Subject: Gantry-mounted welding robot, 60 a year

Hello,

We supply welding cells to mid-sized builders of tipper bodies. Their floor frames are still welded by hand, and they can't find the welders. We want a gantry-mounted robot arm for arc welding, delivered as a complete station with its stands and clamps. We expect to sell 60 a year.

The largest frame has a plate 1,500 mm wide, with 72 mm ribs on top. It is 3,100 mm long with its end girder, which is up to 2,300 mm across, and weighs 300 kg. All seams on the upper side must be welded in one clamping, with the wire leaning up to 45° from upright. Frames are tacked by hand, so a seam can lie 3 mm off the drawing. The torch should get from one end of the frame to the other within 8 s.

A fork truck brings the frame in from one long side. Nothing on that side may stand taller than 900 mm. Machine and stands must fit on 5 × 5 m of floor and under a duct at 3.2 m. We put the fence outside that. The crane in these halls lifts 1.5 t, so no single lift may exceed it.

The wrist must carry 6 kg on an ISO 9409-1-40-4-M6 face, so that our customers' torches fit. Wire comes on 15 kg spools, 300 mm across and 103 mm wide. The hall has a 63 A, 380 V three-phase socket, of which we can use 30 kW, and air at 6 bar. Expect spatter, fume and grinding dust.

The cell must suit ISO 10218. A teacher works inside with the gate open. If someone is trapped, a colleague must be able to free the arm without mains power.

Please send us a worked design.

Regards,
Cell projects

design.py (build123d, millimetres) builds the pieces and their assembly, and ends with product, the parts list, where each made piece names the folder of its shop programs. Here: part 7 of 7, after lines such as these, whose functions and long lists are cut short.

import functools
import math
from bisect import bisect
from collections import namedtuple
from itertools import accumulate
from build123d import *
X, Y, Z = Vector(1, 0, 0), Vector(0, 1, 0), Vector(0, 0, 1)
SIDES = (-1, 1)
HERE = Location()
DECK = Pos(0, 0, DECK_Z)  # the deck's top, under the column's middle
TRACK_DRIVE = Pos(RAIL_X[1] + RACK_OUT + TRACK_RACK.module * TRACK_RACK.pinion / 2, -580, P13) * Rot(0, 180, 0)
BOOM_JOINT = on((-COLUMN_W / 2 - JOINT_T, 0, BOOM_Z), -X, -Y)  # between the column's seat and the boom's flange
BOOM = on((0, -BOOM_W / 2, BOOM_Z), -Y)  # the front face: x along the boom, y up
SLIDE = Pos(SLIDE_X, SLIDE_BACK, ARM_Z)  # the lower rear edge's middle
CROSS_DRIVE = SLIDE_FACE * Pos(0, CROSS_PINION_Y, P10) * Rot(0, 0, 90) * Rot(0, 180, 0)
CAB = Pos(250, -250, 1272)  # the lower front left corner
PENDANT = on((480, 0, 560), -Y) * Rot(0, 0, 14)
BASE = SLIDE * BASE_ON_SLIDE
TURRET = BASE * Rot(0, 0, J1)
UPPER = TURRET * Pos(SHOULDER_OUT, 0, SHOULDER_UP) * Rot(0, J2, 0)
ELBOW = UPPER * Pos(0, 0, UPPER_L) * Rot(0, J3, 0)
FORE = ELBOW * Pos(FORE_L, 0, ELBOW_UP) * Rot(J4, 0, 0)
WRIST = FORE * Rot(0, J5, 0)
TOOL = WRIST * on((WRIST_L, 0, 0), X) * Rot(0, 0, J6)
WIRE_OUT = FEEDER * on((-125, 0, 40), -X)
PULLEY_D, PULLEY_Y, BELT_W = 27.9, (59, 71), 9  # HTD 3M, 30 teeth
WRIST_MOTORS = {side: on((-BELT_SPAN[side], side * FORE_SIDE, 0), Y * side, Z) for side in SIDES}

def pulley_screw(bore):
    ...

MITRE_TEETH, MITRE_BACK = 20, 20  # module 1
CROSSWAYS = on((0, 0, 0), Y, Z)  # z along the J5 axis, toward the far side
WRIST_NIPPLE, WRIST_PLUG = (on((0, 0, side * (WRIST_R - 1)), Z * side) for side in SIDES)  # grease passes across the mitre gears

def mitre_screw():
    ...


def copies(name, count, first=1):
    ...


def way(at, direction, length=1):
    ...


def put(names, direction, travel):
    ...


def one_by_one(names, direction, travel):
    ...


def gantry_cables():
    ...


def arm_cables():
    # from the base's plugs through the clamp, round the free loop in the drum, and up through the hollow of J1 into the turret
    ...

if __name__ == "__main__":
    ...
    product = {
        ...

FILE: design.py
        # Supply: 380 V three-phase, neutral and earth, 63 A, from the mains plug through the track's chain to the isolator, and on to three breakers.
        #   Welder rail, 380 V 38 A on 10 mm2, behind the D50 breaker. Drive rail, 380 V 16 A on 2.5 mm2 (220 V from phase to neutral for the small drives),
        #   behind the C20 breaker and both contactors. Control rail, 24 V 10 A, from the power supply behind the C6 breaker: controller, safety relays, fan,
        #   switches, sensors, lubricator, cleaner, pendant and brake release. Brake rail, 24 V 4 A, from the control rail over an auxiliary contact of each contactor.
        # Earth: from the mains and the welder's lead to the bar, from there to studs on the cabinet's floor, its door, the column and the arm's base,
        #   and through the track's chain to studs on the trough and the bed; each motor by its own cable.
        # Drives: the three large ones (27 A peak) feed the track, J1 and J2 motors; the five small ones (17 A peak) J3 to J6 and the cross motor.
        #   The track motor has a power and an encoder cable. Every other motor has one screened hybrid cable for windings, brake and absolute encoder, 9 mm in the arm:
        #   the cross motor's runs through the boom's chain; J1 and J2 share one base motor plug (22 poles), J3 to J6 the other (44 poles).
        #   Motor plugs are M32 and signal plugs M25, and no two are keyed alike.
        # Encoders: a battery board with a 3.6 V cell in the base keeps the arm's counts, and one in the cabinet those of track and cross; a cell is changed
        #   with the control on. The arm is mastered by its zero marks, track and cross by their limit switches.
        # Brakes: eight 24 V outputs of the brake board, switched by the controller; when either contactor drops, all eight close, whatever the controller does.
        # Brake release, without drive power: the station on the cabinet's back takes 24 V from the control rail, which no stop cuts. While its top button is held
        #   it feeds the brake board's release inlet, and each of its other eight buttons, held too, lifts one brake. A diode keeps that feed from the controller's
        #   contacts. The battery beside the station is charged from the same 24 V, and feeds the station alone when the mains are off.
        # Sensors: the track's limit switch and the slide's two have leads to the controller; collision sensor and seam finder reach it by the base's signal plug.
        #   The controller limits J2 to J6.
        # Stop circuit, all in two channels: the stop buttons of cabinet, pendant and gate station lie in series on the stop relay (Safety relay-1). The keyed
        #   mode switch on the gate station gives the guard relay (Safety relay-2) its input: in automatic the gate switch, in teach the pendant's three-position
        #   enabling switch. The contacts of both relays lie in series, so either drops both contactors, the safe torque off of the eight drives and the welder's enable.
        # Teach: the gate may stand open and the teacher keeps the key; the drives are live only while the enabling switch is held at its middle, and the mode switch's
        #   third contact holds the controller to jogging at 250 mm/s. The cabinet's start button arms the guard relay, in teach only.
        # Automatic: the gate is shut, and only the gate station's reset arms the guard relay and only its cycle start button starts a program, from outside.
        #   The racks are open, so the robot works in a fenced cell: gate station and gate switch go on its fence, and their line of 19 cores runs through the track's chain.
        # Welding: the welder's plus, the gas and the feeder's leads run in the thick sleeve; the return runs through the track's chain to a clamp on the work.
        # Gas and the cleaner's air come through the track's chain. The lubricator feeds the four track blocks and, by the distributor, the four of the slide;
        #   the racks are greased by hand. Hoses are listed as cables, and each clamp's two air hoses as one
        "cables": gantry_cables() + arm_cables(),
        # O-rings and belts are stretched or slipped into place
        "order": [
            put(copies("Foot plate", 10), way(HERE, Z), 300),
            put(copies("Bed beam", 2), way(HERE, Z), 400),
            put(copies("Cross member", 5), way(HERE, Z), 300),
            put(copies("Outrigger", 3), way(HERE, X), 300),
            *one_by_one(copies("Rail pad", 2), way(HERE, Z), 300),
            *one_by_one(["Rack pad-1", "Rear rack pad-1"], way(HERE, Z), 300),
            put(copies("Tread bearer", 5), way(HERE, Z), 300),
            put(copies("Tread rib", 16), way(HERE, Z), 300),
            put(["Beam end-1", "Beam end-3"], way(HERE, -Y), 300),
            put(["Beam end-2", "Beam end-4"], way(HERE, Y), 300),
            put(copies("Limit flag", 2), way(HERE, Z), 300),
            put(["Earth stud-6"], way(HERE, Z), 20),
            *[{"put": copies(name, 20)[k::2], "path": [[0, 0, 40], [40 * side, 100, 0], [0, 0, 450]]} for name in ("Levelling nut", "Levelling screw") for k, side in enumerate(SIDES)],
            put([*copies("Track rail", 2), *copies("Track block", 4)], way(HERE, Z), 300),
            put([*copies("Track rail screw", 10), *copies("Track rail screw", 5, 13), *copies("Track rail screw", 29, 20), *copies("Track rail screw", 5, 51), *copies("Track rail screw", 19, 58)], way(HERE, Z), 52),
            {"put": [*copies("Track rail screw", 2, 11), *copies("Track rail screw", 2, 18), *copies("Track rail screw", 2, 49), *copies("Track rail screw", 2, 56)], "from": way(HERE, Z), "travel": 52, "aside": dict.fromkeys(copies("Track block", 4), [0, 210, 0])},
            *one_by_one(copies("Track rack", 2), way(HERE, Z), 300),
            put(copies("Track rack screw", 32), way(HERE, Z), 47),
            put(copies("Tread plate", 4), way(HERE, Z), 300),
            put(copies("Tread screw, thread lock", 24), way(HERE, Z), 22),
            put(["Track stop-1", "Track stop-3"], way(HERE, -Y), 300),
            put(["Track stop-2", "Track stop-4"], way(HERE, Y), 300),
            put([*copies("Track stop screw", 4), *copies("Track stop screw", 4, 9)], way(HERE, -Y), 57),
            put([*copies("Track stop screw", 4, 5), *copies("Track stop screw", 4, 13)], way(HERE, Y), 57),
            put(["Track buffer-1", "Track buffer-3"], way(HERE, Y), 40),
            put(["Track buffer-2", "Track buffer-4"], way(HERE, -Y), 40),
            {"group": "trough", "steps": [
                put(["Chain trough-1"], way(HERE, Z), 300),
                put(["Earth stud-7"], way(HERE, -X), 20),
            ]},
            put(["@trough"], way(HERE, Z), 300),
            put(copies("Trough screw, thread lock", 6), way(HERE, Z), 22),
            put(copies("Stand post", 4), way(HERE, Z), 60),
            put(copies("Foot plate", 4, 11), way(HERE, Z), 60),
            put(copies("Stand girder", 2), way(HERE, Z), 300),
            put(copies("Stand cap", 4), way(HERE, Z), 60),
            put(copies("Levelling nut", 8, 21), way(HERE, Z), 30),
            put(copies("Levelling screw", 8, 21), way(HERE, Z), 62),
            put(["Clamp valve-1"], way(HERE, -X), 40),
            put(copies("Valve screw", 2), way(HERE, -X), 20),
            put(["Work-1"], way(HERE, Z), 100),
            put([*copies("Clamp body", 4), *copies("Clamp arm", 4)], way(HERE, Z), 100),
            *one_by_one(copies("Clamp foot screw", 16), way(HERE, Z), 37),
            put(["Return clamp-1"], way(HERE, -Z), 60),
            {"group": "deck", "steps": [
                put(["Deck-1"], way(HERE, Z), 300),
                put(["Chain arm-1"], way(HERE, Z), 300),
                put(["Track chain plate-1"], way(HERE, Z), 300),
            ]},
            put(["@deck"], way(HERE, Z), 300),
            put(copies("Deck screw", 16), way(HERE, Z), 52),
            put(["Limit switch-1"], way(HERE, Z), 100),
            {"group": "track drive", "steps": [
                put(["Track motor plate-1"], way(HERE, Z), 300),
                put(["Track gearbox-1", "Track gearbox output-1", "Track gearbox input-1"], way(HERE, Z), 150),
                put(["Track pinion-1"], way(HERE, -Z), 60),
                put(["Track pinion washer-1"], way(HERE, -Z), 30),
                put(["Track pinion screw, thread lock-1"], way(HERE, -Z), 42),
                {"group": "track guard", "steps": [
                    put(["Track guard ring-1"], way(HERE, Z), 300),
                    put(["Track guard tube-1"], way(HERE, -Z), 130),
                    put(["Track guard floor-1"], way(HERE, -Z), 60),
                ]},
                put(["@track guard"], way(HERE, -Z), 130),
                put(copies("Track gearbox screw", 4), way(HERE, -Z), 42),
                put(["Track motor-1", "Track rotor-1"], way(HERE, Z), 120),
                put(copies("Track motor screw", 4), way(HERE, Z), 47),
            ]},
            put(["@track drive"], way(DECK * TRACK_DRIVE, -Z), 450),
            put(copies("Track plate washer", 4), way(HERE, Z), 20),
            put(copies("Track plate screw", 4), way(HERE, Z), 52),
            put(copies("Track plate pin", 2), way(HERE, Z), 47),
            {"put": ["Track chain-1", "Track chain foot-1"], "in_place": "threaded"},
            put(copies("Track chain screw, thread lock", 2), way(HERE, Z), 24),
            put(copies("Track chain nut", 2), way(HERE, -Z), 16),
            put(copies("Track chain head screw, thread lock", 2), way(HERE, Z), 24),
            {"group": "column", "steps": [
                put(["Column foot-1"], way(HERE, Z), 300),
                put(["Column face-1"], way(HERE, Z), 300),
                put(["Column boom wall-1"], way(HERE, -X), 300),
                put(["Column cabinet wall-1"], way(HERE, X), 300),
                put(copies("Column diaphragm", 3), way(HERE, -Y), 450),
                put(["Column face-2"], way(HERE, -Y), 300),
                put(["Column cap-1"], way(HERE, Z), 300),
                put(["Boom seat-1"], way(HERE, -X), 300),
                put(copies("Column rib", 2), way(HERE, -X), 400),
                put(copies("Column heel", 2), way(HERE, X), 300),
                put(copies("Perch beam", 2), way(HERE, X), 300),
                put(copies("Perch leg", 4), way(HERE, Z), 300),
                put(copies("Perch plate", 2), way(HERE, Z), 300),
                put(["Earth stud-1"], way(HERE, X), 20),
            ]},
            put(["@column"], way(HERE, Z), 600),
            *one_by_one(copies("Column bolt", 12), way(HERE, Z), 220),
            put(copies("Frame pin", 2), way(HERE, Z), 62),
            put(["Inlet grommet-1"], way(HERE, X), 25),
            put(["Hose grommet-1"], way(HERE, -Y), 25),
            put(["Duct liner-1"], way(HERE, -X), 70),
            {"group": "boom", "steps": [
                put(["Boom back-1"], way(BOOM, Z), 300),
                put(["Boom bottom-1"], way(HERE, -Y), 300),
                put(["Boom top-1"], way(HERE, -Y), 300),
                put(copies("Boom diaphragm", 3), way(HERE, -Y), 300),
                put(["Boom front-1"], way(BOOM, Z), 300),
                put(["Boom cap-1"], way(HERE, -X), 300),
                put(["Boom flange-1"], way(BOOM_JOINT, -Z), 300),
                put(copies("Boom top gusset", 2), way(HERE, Z), 300),
                put(copies("Boom knee", 2), way(HERE, -Z), 300),
                put(["Lower pad-1"], way(BOOM, Z), 300),
                put(["Upper pad-1"], way(BOOM, Z), 300),
                put(["Chain tray-1"], way(HERE, Z), 300),
            ]},
            put(["@boom"], way(HERE, -X), 400),
            put(copies("Boom bolt", 8), way(BOOM_JOINT, Z), 72),
            put(copies("Frame pin", 2, 3), way(BOOM_JOINT, Z), 70),
            put(["Riser edging-1"], way(HERE, Z), 30),
            put([*copies("Cross rail", 2), *copies("Cross block", 4)], way(BOOM, Z), 300),
            put([*copies("Cross rail screw", 9), *copies("Cross rail screw", 2, 12), *copies("Cross rail screw", 16, 15), *copies("Cross rail screw", 2, 33), *copies("Cross rail screw", 7, 36)], way(BOOM, Z), 37),
            {"put": [*copies("Cross rail screw", 2, 10), "Cross rail screw-14", *copies("Cross rail screw", 2, 31), "Cross rail screw-35"], "from": way(BOOM, Z), "travel": 37, "aside": dict.fromkeys(copies("Cross block", 4), [120, 0, 0])},
            put(["Cross rack-1"], way(BOOM, Z), 300),
            put(copies("Cross rack screw", 12), way(BOOM, Z), 42),
            put(copies("Cam strip", 2), way(BOOM, Z), 300),
            put(copies("Cam screw", 4), way(BOOM, Z), 28),
            put(copies("Cam dog", 2), way(BOOM, Z), 40),
            put(copies("Dog screw, thread lock", 4), way(BOOM, Z), 24),
            {"group": "bracket", "steps": [
                put(["Buffer foot-1"], way(BOOM, Z), 300),
                put(["Buffer lug-1"], way(BOOM, Z), 300),
            ]},
            put(["@bracket"], way(BOOM, Z), 300),
            put(copies("Bracket screw", 4), way(BOOM, Z), 32),
            put(["Tip lug-1"], way(BOOM, -X), 60),
            put(copies("Tip lug screw", 4), way(BOOM, -X), 42),
            put(["Cross buffer-1"], way(BOOM, X), 45),
            put(["Cross buffer-2"], way(BOOM, -X), 45),
            put(["Buffer nut-1"], way(BOOM, -X), 30),
            put(["Buffer nut-2"], way(BOOM, X), 30),
            {"group": "slide", "steps": [
                put(["Slide floor-1"], way(HERE, Z), 300),
                put(["Slide back-1"], way(HERE, Z), 300),
                put(copies("Slide cheek", 2), way(HERE, Z), 300),
                put(["Slide roof-1"], way(HERE, Z), 300),
                put(["Chain mast-1"], way(HERE, Z), 300),
                put(["Cross chain plate-1"], way(HERE, Z), 300),
            ]},
            put(["@slide"], way(HERE, -Y), 400),
            put(copies("Slide screw", 16), way(HERE, -Y), 42),
            put(["Oil distributor-1"], way(HERE, -Y), 40),
            put(copies("Distributor screw, thread lock", 2), way(HERE, -Y), 20),
            put(copies("Limit switch", 2, 2), way(HERE, -Y), 100),
            {"group": "cross drive", "steps": [
                put(["Cross motor plate-1"], way(HERE, Z), 300),
                put(["Cross gearbox-1", "Cross gearbox output-1", "Cross gearbox input-1"], way(HERE, -Y), 150),
                {"group": "cross guard", "steps": [
                    put(["Cross guard ring-1"], way(HERE, Z), 300),
                    put(["Cross guard tube-1"], way(HERE, Y), 90),
                ]},
                put(["@cross guard"], way(HERE, Y), 90),
                put(copies("Cross gearbox screw", 4), way(HERE, Y), 37),
                put(["Cross pinion-1"], way(HERE, Y), 60),
                put(["Cross pinion washer-1"], way(HERE, Y), 30),
                put(["Cross pinion screw, thread lock-1"], way(HERE, Y), 32),
                put(["Cross motor-1", "Cross rotor-1"], way(HERE, -Y), 120),
                put(copies("Cross motor screw", 4), way(HERE, -Y), 28),
            ]},
            put(["@cross drive"], way(SLIDE * CROSS_DRIVE, -Z), 450),
            put(copies("Cross plate washer", 4), way(HERE, -Y), 20),
            put(copies("Cross plate screw", 4), way(HERE, -Y), 42),
            put(copies("Cross plate pin", 2), way(HERE, -Y), 36),
            put(["Foot pin-1", "Foot diamond pin-1"], way(HERE, -Z), 40),
            put(["Roof grommet-1"], way(HERE, Z), 25),
            put(["Cheek grommet-1"], way(HERE, X), 25),
            put(["Slide cover-1"], way(HERE, -Y), 120),
            put(copies("Slide cover screw, thread lock", 3), way(HERE, -X), 24),
            put(copies("Slide cover screw, thread lock", 3, 4), way(HERE, X), 24),
            {"put": ["Boom chain-1", "Boom chain foot-1"], "in_place": "threaded"},
            put(copies("Boom chain screw, thread lock", 2), way(HERE, Z), 28),
            put(copies("Boom chain head screw, thread lock", 2), way(HERE, Z), 24),
            {"group": "arm", "steps": [
                put(["Base-1"], way(BASE, Z), 300),
                put(["J1 cable tube-1"], way(BASE, Z), 30),
                put(["J1 stop pin-1"], way(BASE, Z), 75),
                put(["J1 stop buffer-1"], way(BASE, Z), 30),
                put(["J1 collar O-ring-1"], way(BASE, Z), 140),
                put(["J1 vent O-ring-1"], way(BASE, Z), 20),
                put(["Vent plug-1"], way(BASE, Y), 20),
                {"group": "turret", "steps": [
                    put(["Turret-1"], way(TURRET, Z), 300),
                    put(["Turret grommet-1"], way(TURRET, -Y), 25),
                    put(["Turret grommet-2"], way(TURRET, Y), 25),
                    put(copies("Grease nipple", 2), way(TURRET, Y), 20),
                    put(["Grease plug-1"], way(TURRET, Y), 20),
                    put(["J1 tube seal-1"], way(TURRET, -Z), 130),
                    {"group": "J1 reducer", "steps": [
                        put(["J1 reducer case-1", "J1 reducer hub-1", "J1 centre gear-1"], way(TURRET, -Z), 150),
                        # pressed by its inner ring; the gear stands on an anvil through the reducer's hub
                        put(["J1 gear bearing outer-1", "J1 gear bearing inner-1"], way(TURRET, Z), 30),
                        {"put": ["J1 O-ring-1"], "in_place": "wound"},
                    ]},
                    put(["@J1 reducer"], way(TURRET, -Z), 150),
                    put(copies("J1 case screw", 8), way(TURRET, -Z), 52),
                ]},
                put(["@turret"], way(BASE, Z), 200),
                put(copies("J1 hub screw", 9), way(BASE, -Z), 47),
                put(["Harness guide-1"], way(BASE, -Z), 220),
                put(["Harness clamp-1"], way(BASE, -X), 150),
                put(["Motor O-ring 95-1"], way(TURRET, Z), 40),
                {"group": "J1 motor", "steps": [
                    put(["J1 motor-1", "J1 rotor-1"], way(TURRET, Z), 120),
                    put(["J1 pinion-1"], way(TURRET, -Z), 70),
                    put(["J1 pinion washer-1"], way(TURRET, -Z), 30),
                    put(["J1 pinion screw, thread lock-1"], way(TURRET, -Z), 28),
                ]},
                put(["@J1 motor"], way(TURRET, Z), 360),
                put(copies("J1 motor screw", 4), way(TURRET, Z), 37),
                {"group": "J2 reducer", "steps": [
                    put(["J2 reducer case-1", "J2 reducer output-1"], way(TURRET, -Y), 130),
                    {"put": ["J2 O-ring-1"], "in_place": "wound"},
                ]},
                put(["@J2 reducer"], way(TURRET, -Y), 130),
                put(copies("J2 case screw", 12), way(TURRET, -Y), 42),
                put(["Upper arm-1"], way(UPPER, -Y), 130),
                put(copies("J2 hub screw", 9), way(UPPER, -Y), 42),
                put(["Motor O-ring 95-2"], way(TURRET, Y), 40),
                {"group": "J2 motor", "steps": [
                    put(["J2 motor-1", "J2 rotor-1"], way(TURRET, Y), 120),
                    put(["J2 input gear-1"], way(TURRET, -Y), 80),
                    put(["J2 input screw, thread lock-1"], way(TURRET, -Y), 110),
                ]},
                put(["@J2 motor"], way(TURRET, Y), 260),
                put(copies("J2 motor screw", 4), way(TURRET, Y), 34),
                {"group": "elbow", "steps": [
                    put(["Elbow-1"], way(ELBOW, Z), 300),
                    put(["Elbow grommet-1"], way(ELBOW, -Y), 25),
                    put(["Grease nipple-3"], way(ELBOW, -X), 20),
                    put(["Grease plug-2"], way(ELBOW, Y), 20),
                    put(["Gear case pin-1", "Gear case diamond pin-1"], way(ELBOW, X), 20),
                    {"group": "J3 reducer", "steps": [
                        put(["J3 reducer case-1", "J3 reducer output-1"], way(ELBOW, -Y), 100),
                        {"put": ["J3 O-ring-1"], "in_place": "wound"},
                    ]},
                    put(["@J3 reducer"], way(ELBOW, -Y), 100),
                    put(copies("J3 case screw", 12), way(ELBOW, -Y), 42),
                ]},
                put(["@elbow"], way(ELBOW, Y), 150),
                put(copies("J3 hub screw", 6), way(UPPER, -Y), 42),
                put(["Motor O-ring 70-1"], way(ELBOW, Y), 40),
                {"group": "J3 motor", "steps": [
                    put(["J3 motor-1", "J3 rotor-1"], way(ELBOW, Y), 120),
                    put(["J3 input gear-1"], way(ELBOW, -Y), 80),
                    put(["J3 input screw, thread lock-1"], way(ELBOW, -Y), 110),
                ]},
                put(["@J3 motor"], way(ELBOW, Y), 260),
                put(copies("J3 motor screw", 4), way(ELBOW, Y), 30),
                {"group": "forearm", "steps": [
                    put(["Forearm-1"], way(FORE, Z), 300),
                    put(["Wrist housing-1"], way(WRIST, X), 150),
                    put(["J5 reducer case-1", "J5 reducer output-1", "J5 wave generator-1"], way(FORE, -Y), 70),
                    put(copies("J5 case screw", 6), way(FORE, -Y), 26),
                    put(copies("J5 hub screw", 6), way(WRIST, Y), 100),
                    {"group": "J6 reducer", "steps": [
                        put(["J6 reducer case-1", "J6 reducer output-1", "J6 wave generator-1"], way(WRIST, X), 100),
                        {"group": "bearing carrier", "steps": [
                            put(["Bearing carrier-1"], way(WRIST, Z), 300),
                            put(["Mitre bearing outer-1", "Mitre bearing inner-1"], way(WRIST, -X), 20),
                        ]},
                        put(["@bearing carrier"], way(WRIST, -X), 55),
                        put(["Mitre shim-1"], way(WRIST, -X), 20),
                        put(["Mitre gear-1"], way(WRIST, -X), 30),
                        put(["Mitre set screw, thread lock-1"], way(WRIST, Y), 17),
                    ]},
                    put(["@J6 reducer"], way(WRIST, X), 110),
                    put(["Wrist nose-1"], way(WRIST, X), 50),
                    put(copies("J6 case screw", 8), way(WRIST, X), 45),
                    put(["Tool flange-1"], way(TOOL, Z), 40),
                    put(copies("Tool flange screw", 6), way(TOOL, Z), 24),
                    {"group": "trunnion", "steps": [
                        put(["Trunnion-1"], way(WRIST, Z), 300),
                        put(["Cross shaft seal-1"], way(WRIST, -Y), 20),
                        {"group": "cross shaft", "steps": [
                            put(["Cross shaft-1"], way(WRIST, -Y), 70),
                            # pressed by its inner ring, up to the collar
                            put(["Cross shaft bearing outer-1", "Cross shaft bearing inner-1"], way(WRIST, Y), 70),
                        ]},
                        # pressed by the bearing's outer ring, with a sleeve over the collar
                        put(["@cross shaft"], way(WRIST, -Y), 70),
                        # pressed by both rings at once; the shaft's collar and the trunnion stand on a stepped anvil
                        put(["Cross shaft bearing outer-2", "Cross shaft bearing inner-2"], way(WRIST, Y), 40),
                        put(["Mitre gear-2"], way(WRIST, -Y), 30),
                        put(["Mitre set screw, thread lock-2"], way(WRIST * CROSSWAYS * Rot(0, 0, 180 / MITRE_TEETH) * mitre_screw(), Z), 17),
                    ]},
                    put(["@trunnion"], way(WRIST, Y), 70),
                    put(copies("Trunnion screw", 4), way(WRIST, Y), 50),
                    {"group": "bearing cap", "steps": [
                        put(["Bearing cap-1"], way(FORE, Z), 300),
                        put(["J5 bearing outer-1", "J5 bearing inner-1"], way(FORE, -Y), 30),
                        put(["J5 seal-1"], way(FORE, -Y), 20),
                    ]},
                    put(["@bearing cap"], way(FORE, Y), 50),
                    put(copies("Bearing cap screw", 6), way(FORE, Y), 26),
                    put(["Grease nipple-4"], way(WRIST * WRIST_NIPPLE, Z), 20),
                    put(["Grease plug-3"], way(WRIST * WRIST_PLUG, Z), 20),
                    put(["Pulley-1"], way(FORE, -Y), 30),
                    put(["Pulley set screw, thread lock-1"], way(FORE, X), 18),
                    put(["Pulley-2"], way(WRIST, Y), 30),
                    put(["Pulley set screw, thread lock-2"], way(WRIST * CROSSWAYS * Rot(0, 0, 180 / MITRE_TEETH) * Pos(0, 0, PULLEY_Y[0]) * pulley_screw(8), Z), 18),
                    {"group": "J5 motor", "steps": [
                        put(["Wrist motor plate-1"], way(FORE, Z), 300),
                        put(["J5 motor-1", "J5 rotor-1"], way(FORE, Y), 40),
                        put(copies("J5 motor screw", 4), way(FORE, Y), 22),
                        put(["Pulley-3"], way(FORE, -Y), 30),
                        put(["Pulley set screw, thread lock-3"], way(FORE, Z), 18),
                    ]},
                    put(["@J5 motor"], way(FORE * WRIST_MOTORS[-1], Z), 130),
                    put(copies("Wrist plate screw, thread lock", 4), way(FORE, -Y), 24),
                    {"put": ["J5 belt-1"], "in_place": "wound"},
                    {"group": "J6 motor", "steps": [
                        put(["Wrist motor plate-2"], way(FORE, Z), 300),
                        put(["J6 motor-1", "J6 rotor-1"], way(FORE, -Y), 40),
                        put(copies("J6 motor screw", 4), way(FORE, -Y), 22),
                        put(["Pulley-4"], way(FORE, Y), 30),
                        put(["Pulley set screw, thread lock-4"], way(FORE, Z), 18),
                    ]},
                    put(["@J6 motor"], way(FORE * WRIST_MOTORS[1], Z), 130),
                    put(copies("Wrist plate screw, thread lock", 4, 5), way(FORE, Y), 24),
                    {"put": ["J6 belt-1"], "in_place": "wound"},
                    put(["J4 reducer ring-1", "J4 reducer hub-1", "J4 wave generator-1"], way(FORE, -X), 80),
                    put(copies("J4 ring screw", 12), way(FORE, -X), 32),
                    put(["J4 wheel-1"], way(ELBOW, -X), 30),
                    put(["J4 tube seal-1"], way(ELBOW, -X), 20),
                    put(copies("J4 wheel screw", 4), way(ELBOW, -X), 28),
                    put(["Gear case-1"], way(ELBOW, -X), 80),
                    put(copies("J4 hub screw", 7), way(ELBOW, -X), 57),
                    put(["J4 cable tube-1"], way(ELBOW, -X), 105),
                    put(["Grease nipple-5"], way(ELBOW, -Z), 20),
                    put(["Grease plug-4"], way(ELBOW, Z), 20),
                    put(["Motor O-ring 50-1"], way(ELBOW, -X), 20),
                    {"group": "J4 motor", "steps": [
                        put(["J4 motor-1", "J4 rotor-1"], way(ELBOW, -X), 120),
                        put(["J4 pinion-1"], way(ELBOW, X), 50),
                        put(["J4 pinion washer-1"], way(ELBOW, X), 30),
                        put(["J4 pinion screw, thread lock-1"], way(ELBOW, X), 22),
                    ]},
                    put(["@J4 motor"], way(ELBOW, -X), 60),
                    put(copies("J4 motor screw", 4), way(ELBOW, -X), 26),
                ]},
                put(["@forearm"], way(ELBOW, X), 160),
                *one_by_one(copies("Gear case screw", 6), way(ELBOW, X), 57),
                put(["Side cover-1"], way(FORE, -Y), 50),
                put(["Side cover-2"], way(FORE, Y), 50),
                put(copies("Side cover screw", 4), way(FORE, -Y), 37),
                put(copies("Side cover screw", 4, 5), way(FORE, Y), 37),
                put(["Elbow cover-1"], way(ELBOW, -X), 40),
                put(copies("Elbow cover screw, thread lock", 4), way(ELBOW, -X), 24),
                put(["Cover grommet-1"], way(ELBOW, -X), 25),
                {"group": "plug plate", "steps": [
                    put(["Plug plate-1"], way(BASE, Z), 300),
                    put(["Earth stud-2"], way(BASE, -X), 20),
                    put(["Base plug-1", *copies("Base motor plug", 2)], way(BASE, -X), 30),
                    put(copies("Standoff", 4), way(BASE, X), 20),
                    put(["Battery board-1"], way(BASE, X), 30),
                    put(copies("Board screw", 4), way(BASE, X), 18),
                ]},
                put(["@plug plate"], way(BASE, -X), 80),
                put(copies("Plug plate screw, thread lock", 4), way(BASE, -X), 24),
            ]},
            put(["@arm"], way(HERE, -Z), 150),
            *one_by_one(copies("Foot bolt", 4), way(BASE, Z), 57),
            {"group": "cable guard", "steps": [
                put(["Cable guard-1"], way(TURRET, Z), 300),
                put(["Hose post-1"], way(TURRET, X), 60),
            ]},
            put(["@cable guard"], way(TURRET, -Y), 120),
            put(copies("Guard screw, thread lock", 2), way(TURRET, -Y), 28),
            put(["Spool plate-1"], way(TURRET, Y), 60),
            put(copies("Spool plate screw", 2), way(TURRET, Y), 32),
            put(["Spool case-1"], way(TURRET, Y), 60),
            put(copies("Spool screw", 3), way(TURRET, Y), 150),
            put(["Feeder plate-1"], way(ELBOW, Y), 180),
            put(copies("Feeder plate screw", 3), way(ELBOW, Y), 28),
            put(["Wire feeder-1"], way(ELBOW, Y), 100),
            *one_by_one(copies("Feeder screw, thread lock", 4), way(ELBOW, Y), 28),
            put(copies("Feeder nut", 4), way(ELBOW, -Y), 16),
            put(["Torch plug-1"], way(ELBOW * WIRE_OUT, Z), 40),
            put(["Flange pin-1"], way(TOOL, Z), 25),
            put(["Torch adapter-1"], way(TOOL, Z), 40),
            put(copies("Adapter screw", 4), way(TOOL, Z), 28),
            put(["Collision sensor-1"], way(TOOL, Z), 40),
            put(copies("Sensor screw", 4), way(TOOL, Z), 170),
            {"group": "torch", "steps": [
                put(["Torch holder-1"], way(TOOL, Z), 300),
                put(["Torch body-1"], way(TOOL, -Z), 60),
                put(["Swan neck-1"], way(TOOL, Z), 60),
                put(["Clamp screw-1"], way(TOOL, -Y), 42),
            ]},
            put(["@torch"], way(TOOL, -Y), 60),
            put(copies("Holder screw", 2), way(TOOL, -Y), 42),
            put(["Seam finder-1"], way(TOOL, Y), 70),
            put(copies("Finder screw, thread lock", 2), way(TOOL, Y), 26),
            {"group": "cage", "steps": [
                put(copies("Stand foot", 2), way(HERE, Z), 300),
                put(copies("Cage stand", 2), way(HERE, Z), 300),
                put(copies("Cage rail", 2), way(HERE, Z), 300),
                put(copies("Cage post", 4), way(HERE, Z), 100),
                put(copies("Cage tie", 4), way(HERE, X), 60),
                put(["Shelf-1"], way(HERE, Z), 700),
                put(copies("Cage rail", 2, 3), way(HERE, Z), 300),
            ]},
            put(["@cage"], way(HERE, -Y), 600),
            put(copies("Cage screw, thread lock", 4), way(HERE, Z), 42),
            put(["Welder-1", "Welder front-1"], way(HERE, Z), 700),
            *one_by_one(copies("Welder screw, thread lock", 4), way(HERE, Z), 50),
            put(["Oiler tray-1"], way(HERE, -Y), 200),
            put(copies("Oiler tray screw, thread lock", 2), way(HERE, Z), 32),
            put(["Oiler tank-1", "Oiler pump-1"], way(HERE, -Y), 200),
            put(copies("Oiler screw, nylon patch", 2), way(HERE, Z), 24),
            put(copies("Line clip", 3), way(HERE, Z), 20),
            put(copies("Line clip screw, nylon patch", 3), way(HERE, Z), 24),
            {"group": "cleaner stand", "steps": [
                put(["Cleaner foot-1"], way(HERE, Z), 300),
                put(["Cleaner post-1"], way(HERE, Z), 300),
                put(["Cleaner table-1"], way(HERE, Z), 300),
            ]},
            put(["@cleaner stand"], way(HERE, Z), 300),
            put(copies("Cleaner stand screw, thread lock", 4), way(HERE, Z), 42),

            put(["Torch cleaner-1"], way(HERE, Z), 300),
            put(copies("Cleaner screw", 4), way(HERE, Z), 28),
            {"group": "cabinet", "steps": [
                put(["Cabinet floor-1"], way(HERE, Z), 300),
                put(["Cabinet shell-1"], way(HERE, Z), 300),
                put(copies("Panel rail", 2), way(HERE, -Y), 480),
                put(["Button strip-1"], way(HERE, -Y), 300),
                put(copies("Door stop", 2), way(HERE, Z), 800),
                put(copies("Door lip", 2), way(HERE, -Y), 60),
                put(["Earth stud-3"], way(HERE, Z), 20),
                put(["Earth stud-4"], way(HERE, -Z), 20),
                put(["Cabinet roof-1"], way(HERE, Z), 300),
            ]},
            put(["@cabinet"], way(HERE, Z), 200),
            *[{"put": [name], "path": [[0, 0, 45], [-150 * side, 0, 0], [0, -450, 0]]} for name, side in zip(copies("Cabinet screw, thread lock", 4), (-1, -1, 1, 1))],
            put([*copies("Plug", 10), *copies("Motor plug", 4)], way(HERE, -Z), 30),
            put(copies("Cable gland", 2), way(HERE, -Z), 100),
            put(["Brake release station-1"], way(HERE, Y), 80),
            put(["Release battery-1"], way(HERE, Y), 130),
            put(copies("Release station screw, nylon patch", 8), way(HERE, -Y), 22),
            {"group": "panel", "steps": [
                put(["Mounting panel-1"], way(HERE, Z), 300),
                put(copies("Large servo drive", 3), way(HERE, -Y), 60),
                put(copies("Small servo drive", 5), way(HERE, -Y), 60),
                put(["Motion controller-1"], way(HERE, -Y), 60),
                put(["Power supply-1"], way(HERE, -Y), 60),
                put(copies("Contactor", 2), way(HERE, -Y), 60),
                put(copies("Safety relay", 2), way(HERE, -Y), 60),
                put(["Welder breaker-1"], way(HERE, -Y), 60),
                put(["Drive breaker-1"], way(HERE, -Y), 60),
                put(["Supply breaker-1"], way(HERE, -Y), 60),
                put(["Earth bar-1"], way(HERE, -Y), 60),
                put(copies("Device screw, nylon patch", 36), way(HERE, -Y), 20),
                put(copies("Standoff", 8, 5), way(HERE, -Y), 20),
                put(["Brake board-1", "Battery board-2"], way(HERE, -Y), 30),
                put(copies("Board screw", 8, 5), way(HERE, -Y), 18),
            ]},
            put(["@panel"], way(HERE, -Y), 480),
            put(copies("Panel screw, thread lock", 4), way(HERE, -Y), 24),
            {"put": ["Cabinet fan-1"], "path": [[-40, 0, 0], [0, -300, 0]]},
            {"put": ["Exhaust filter-1"], "path": [[0, -60, 0], [-40, 0, 0], [0, -300, 0]]},
            put(copies("Fan screw, nylon patch", 8), way(HERE, X), 22),
            put(["Isolator-1"], way(HERE, -Y), 50),
            {"put": ["Isolator body-1"], "path": [[0, 30, 0], [150, 0, 0], [0, -200, 0]]},
            put(["Stop button-1", "Stop button collar-1"], way(HERE, -Y), 50),
            put(["Start button-1"], way(HERE, -Y), 50),
            put(copies("Lamp", 6), way(HERE, -Y), 50),
            {"put": copies("Panel nut", 8), "path": [[0, 40, 0], [180, 0, 0], [0, -200, 0]]},
            {"group": "door", "steps": [
                put(["Cabinet door-1"], way(HERE, Z), 300),
                put(["Earth stud-5"], way(HERE, Y), 20),
                put(["Rating plate-1"], way(HERE, -Y), 20),
                put(["Door handle-1", "Door lever-1"], way(HERE, -Y), 50),
                put(["Panel nut-9"], way(HERE, Y), 40),
                put(["Door cam-1"], way(HERE, Y), 20),
                put(["Door cam screw, thread lock-1"], way(HERE, Y), 20),
                put(["Pendant hook-1"], way(HERE, -Y), 50),
                put(copies("Hook screw, thread lock", 2), way(HERE, -Y), 20),
                put(copies("Hook nut", 2), way(HERE, Y), 16),
            ]},
            {"put": ["@door"], "path": [[9.2, 0, 0], [0, -300, 0]]},
            put([*copies("Hinge leaf", 2), *copies("Door leaf", 2)], way(HERE, X), 40),
            {"put": ["Door gasket-1"], "in_place": "poured"},  # foamed on to the open door, when all is welded and coated
            {"put": ["Pendant-1"], "path": [way(CAB * PENDANT, Y, 16), way(CAB * PENDANT, Z, 90)]},
            put(["Mains plug-1"], way(HERE, Z), 150),
            put(copies("Hose plug", 3), way(HERE, Z), 60),
            put(["Gate station-1", "Gate switch-1"], way(HERE, Z), 120),
            put(["Mode switch-1", "Cycle start button-1"], way(HERE, Z), 40),
        ],
        "show": [
            {"move": {"track": 210, "cross": 110, "J1": 5, "J2": 12, "J3": 1, "J5": -15, "J6": -26}, "seconds": 1},  # over the long rib's seam
            {"move": {"track": 150, "J1": 5, "J2": 8.4, "J3": -14.1, "J4": 1.2, "J5": 0.4, "J6": -28}, "seconds": 0.5},
            {"move": {"track": 440}, "seconds": 1.3, "steady": True},  # weld with the track
            {"move": {"J1": 0, "J2": 12, "J3": -4, "J4": -13.5, "J5": -13, "J6": -117}, "seconds": 0.6},  # turn the corner
            {"move": {"J1": 1.4, "J2": 8.4, "J3": -14.1, "J4": -15.2, "J5": -1.5, "J6": -118}, "seconds": 0.4},
            {"move": {"cross": -230}, "seconds": 1.4, "steady": True},  # weld with the cross slide
            {"move": {"J1": 4, "J2": 7, "J3": 14, "J4": -5, "J5": -12}, "seconds": 0.4},
            {"move": {"track": 300, "cross": -460, "J1": 35, "J2": 18, "J3": 22, "J4": 25, "J5": 20, "J6": -40}, "seconds": 1},  # on to the next bay
        ],
        "spec": {"grams": 3500000, "volts": 380, "watts": 30000},  # 23 kW of it go to the welder
        "stands": False,
        "mounted": copies("Foot plate", 14),  # track and stands are levelled to each other and anchored
        "tolerances": {"together": [["Deck", "Column foot"], ["Boom seat", "Boom flange"], ["Deck", "Track motor plate"], ["Slide back", "Cross motor plate"]]},
    }
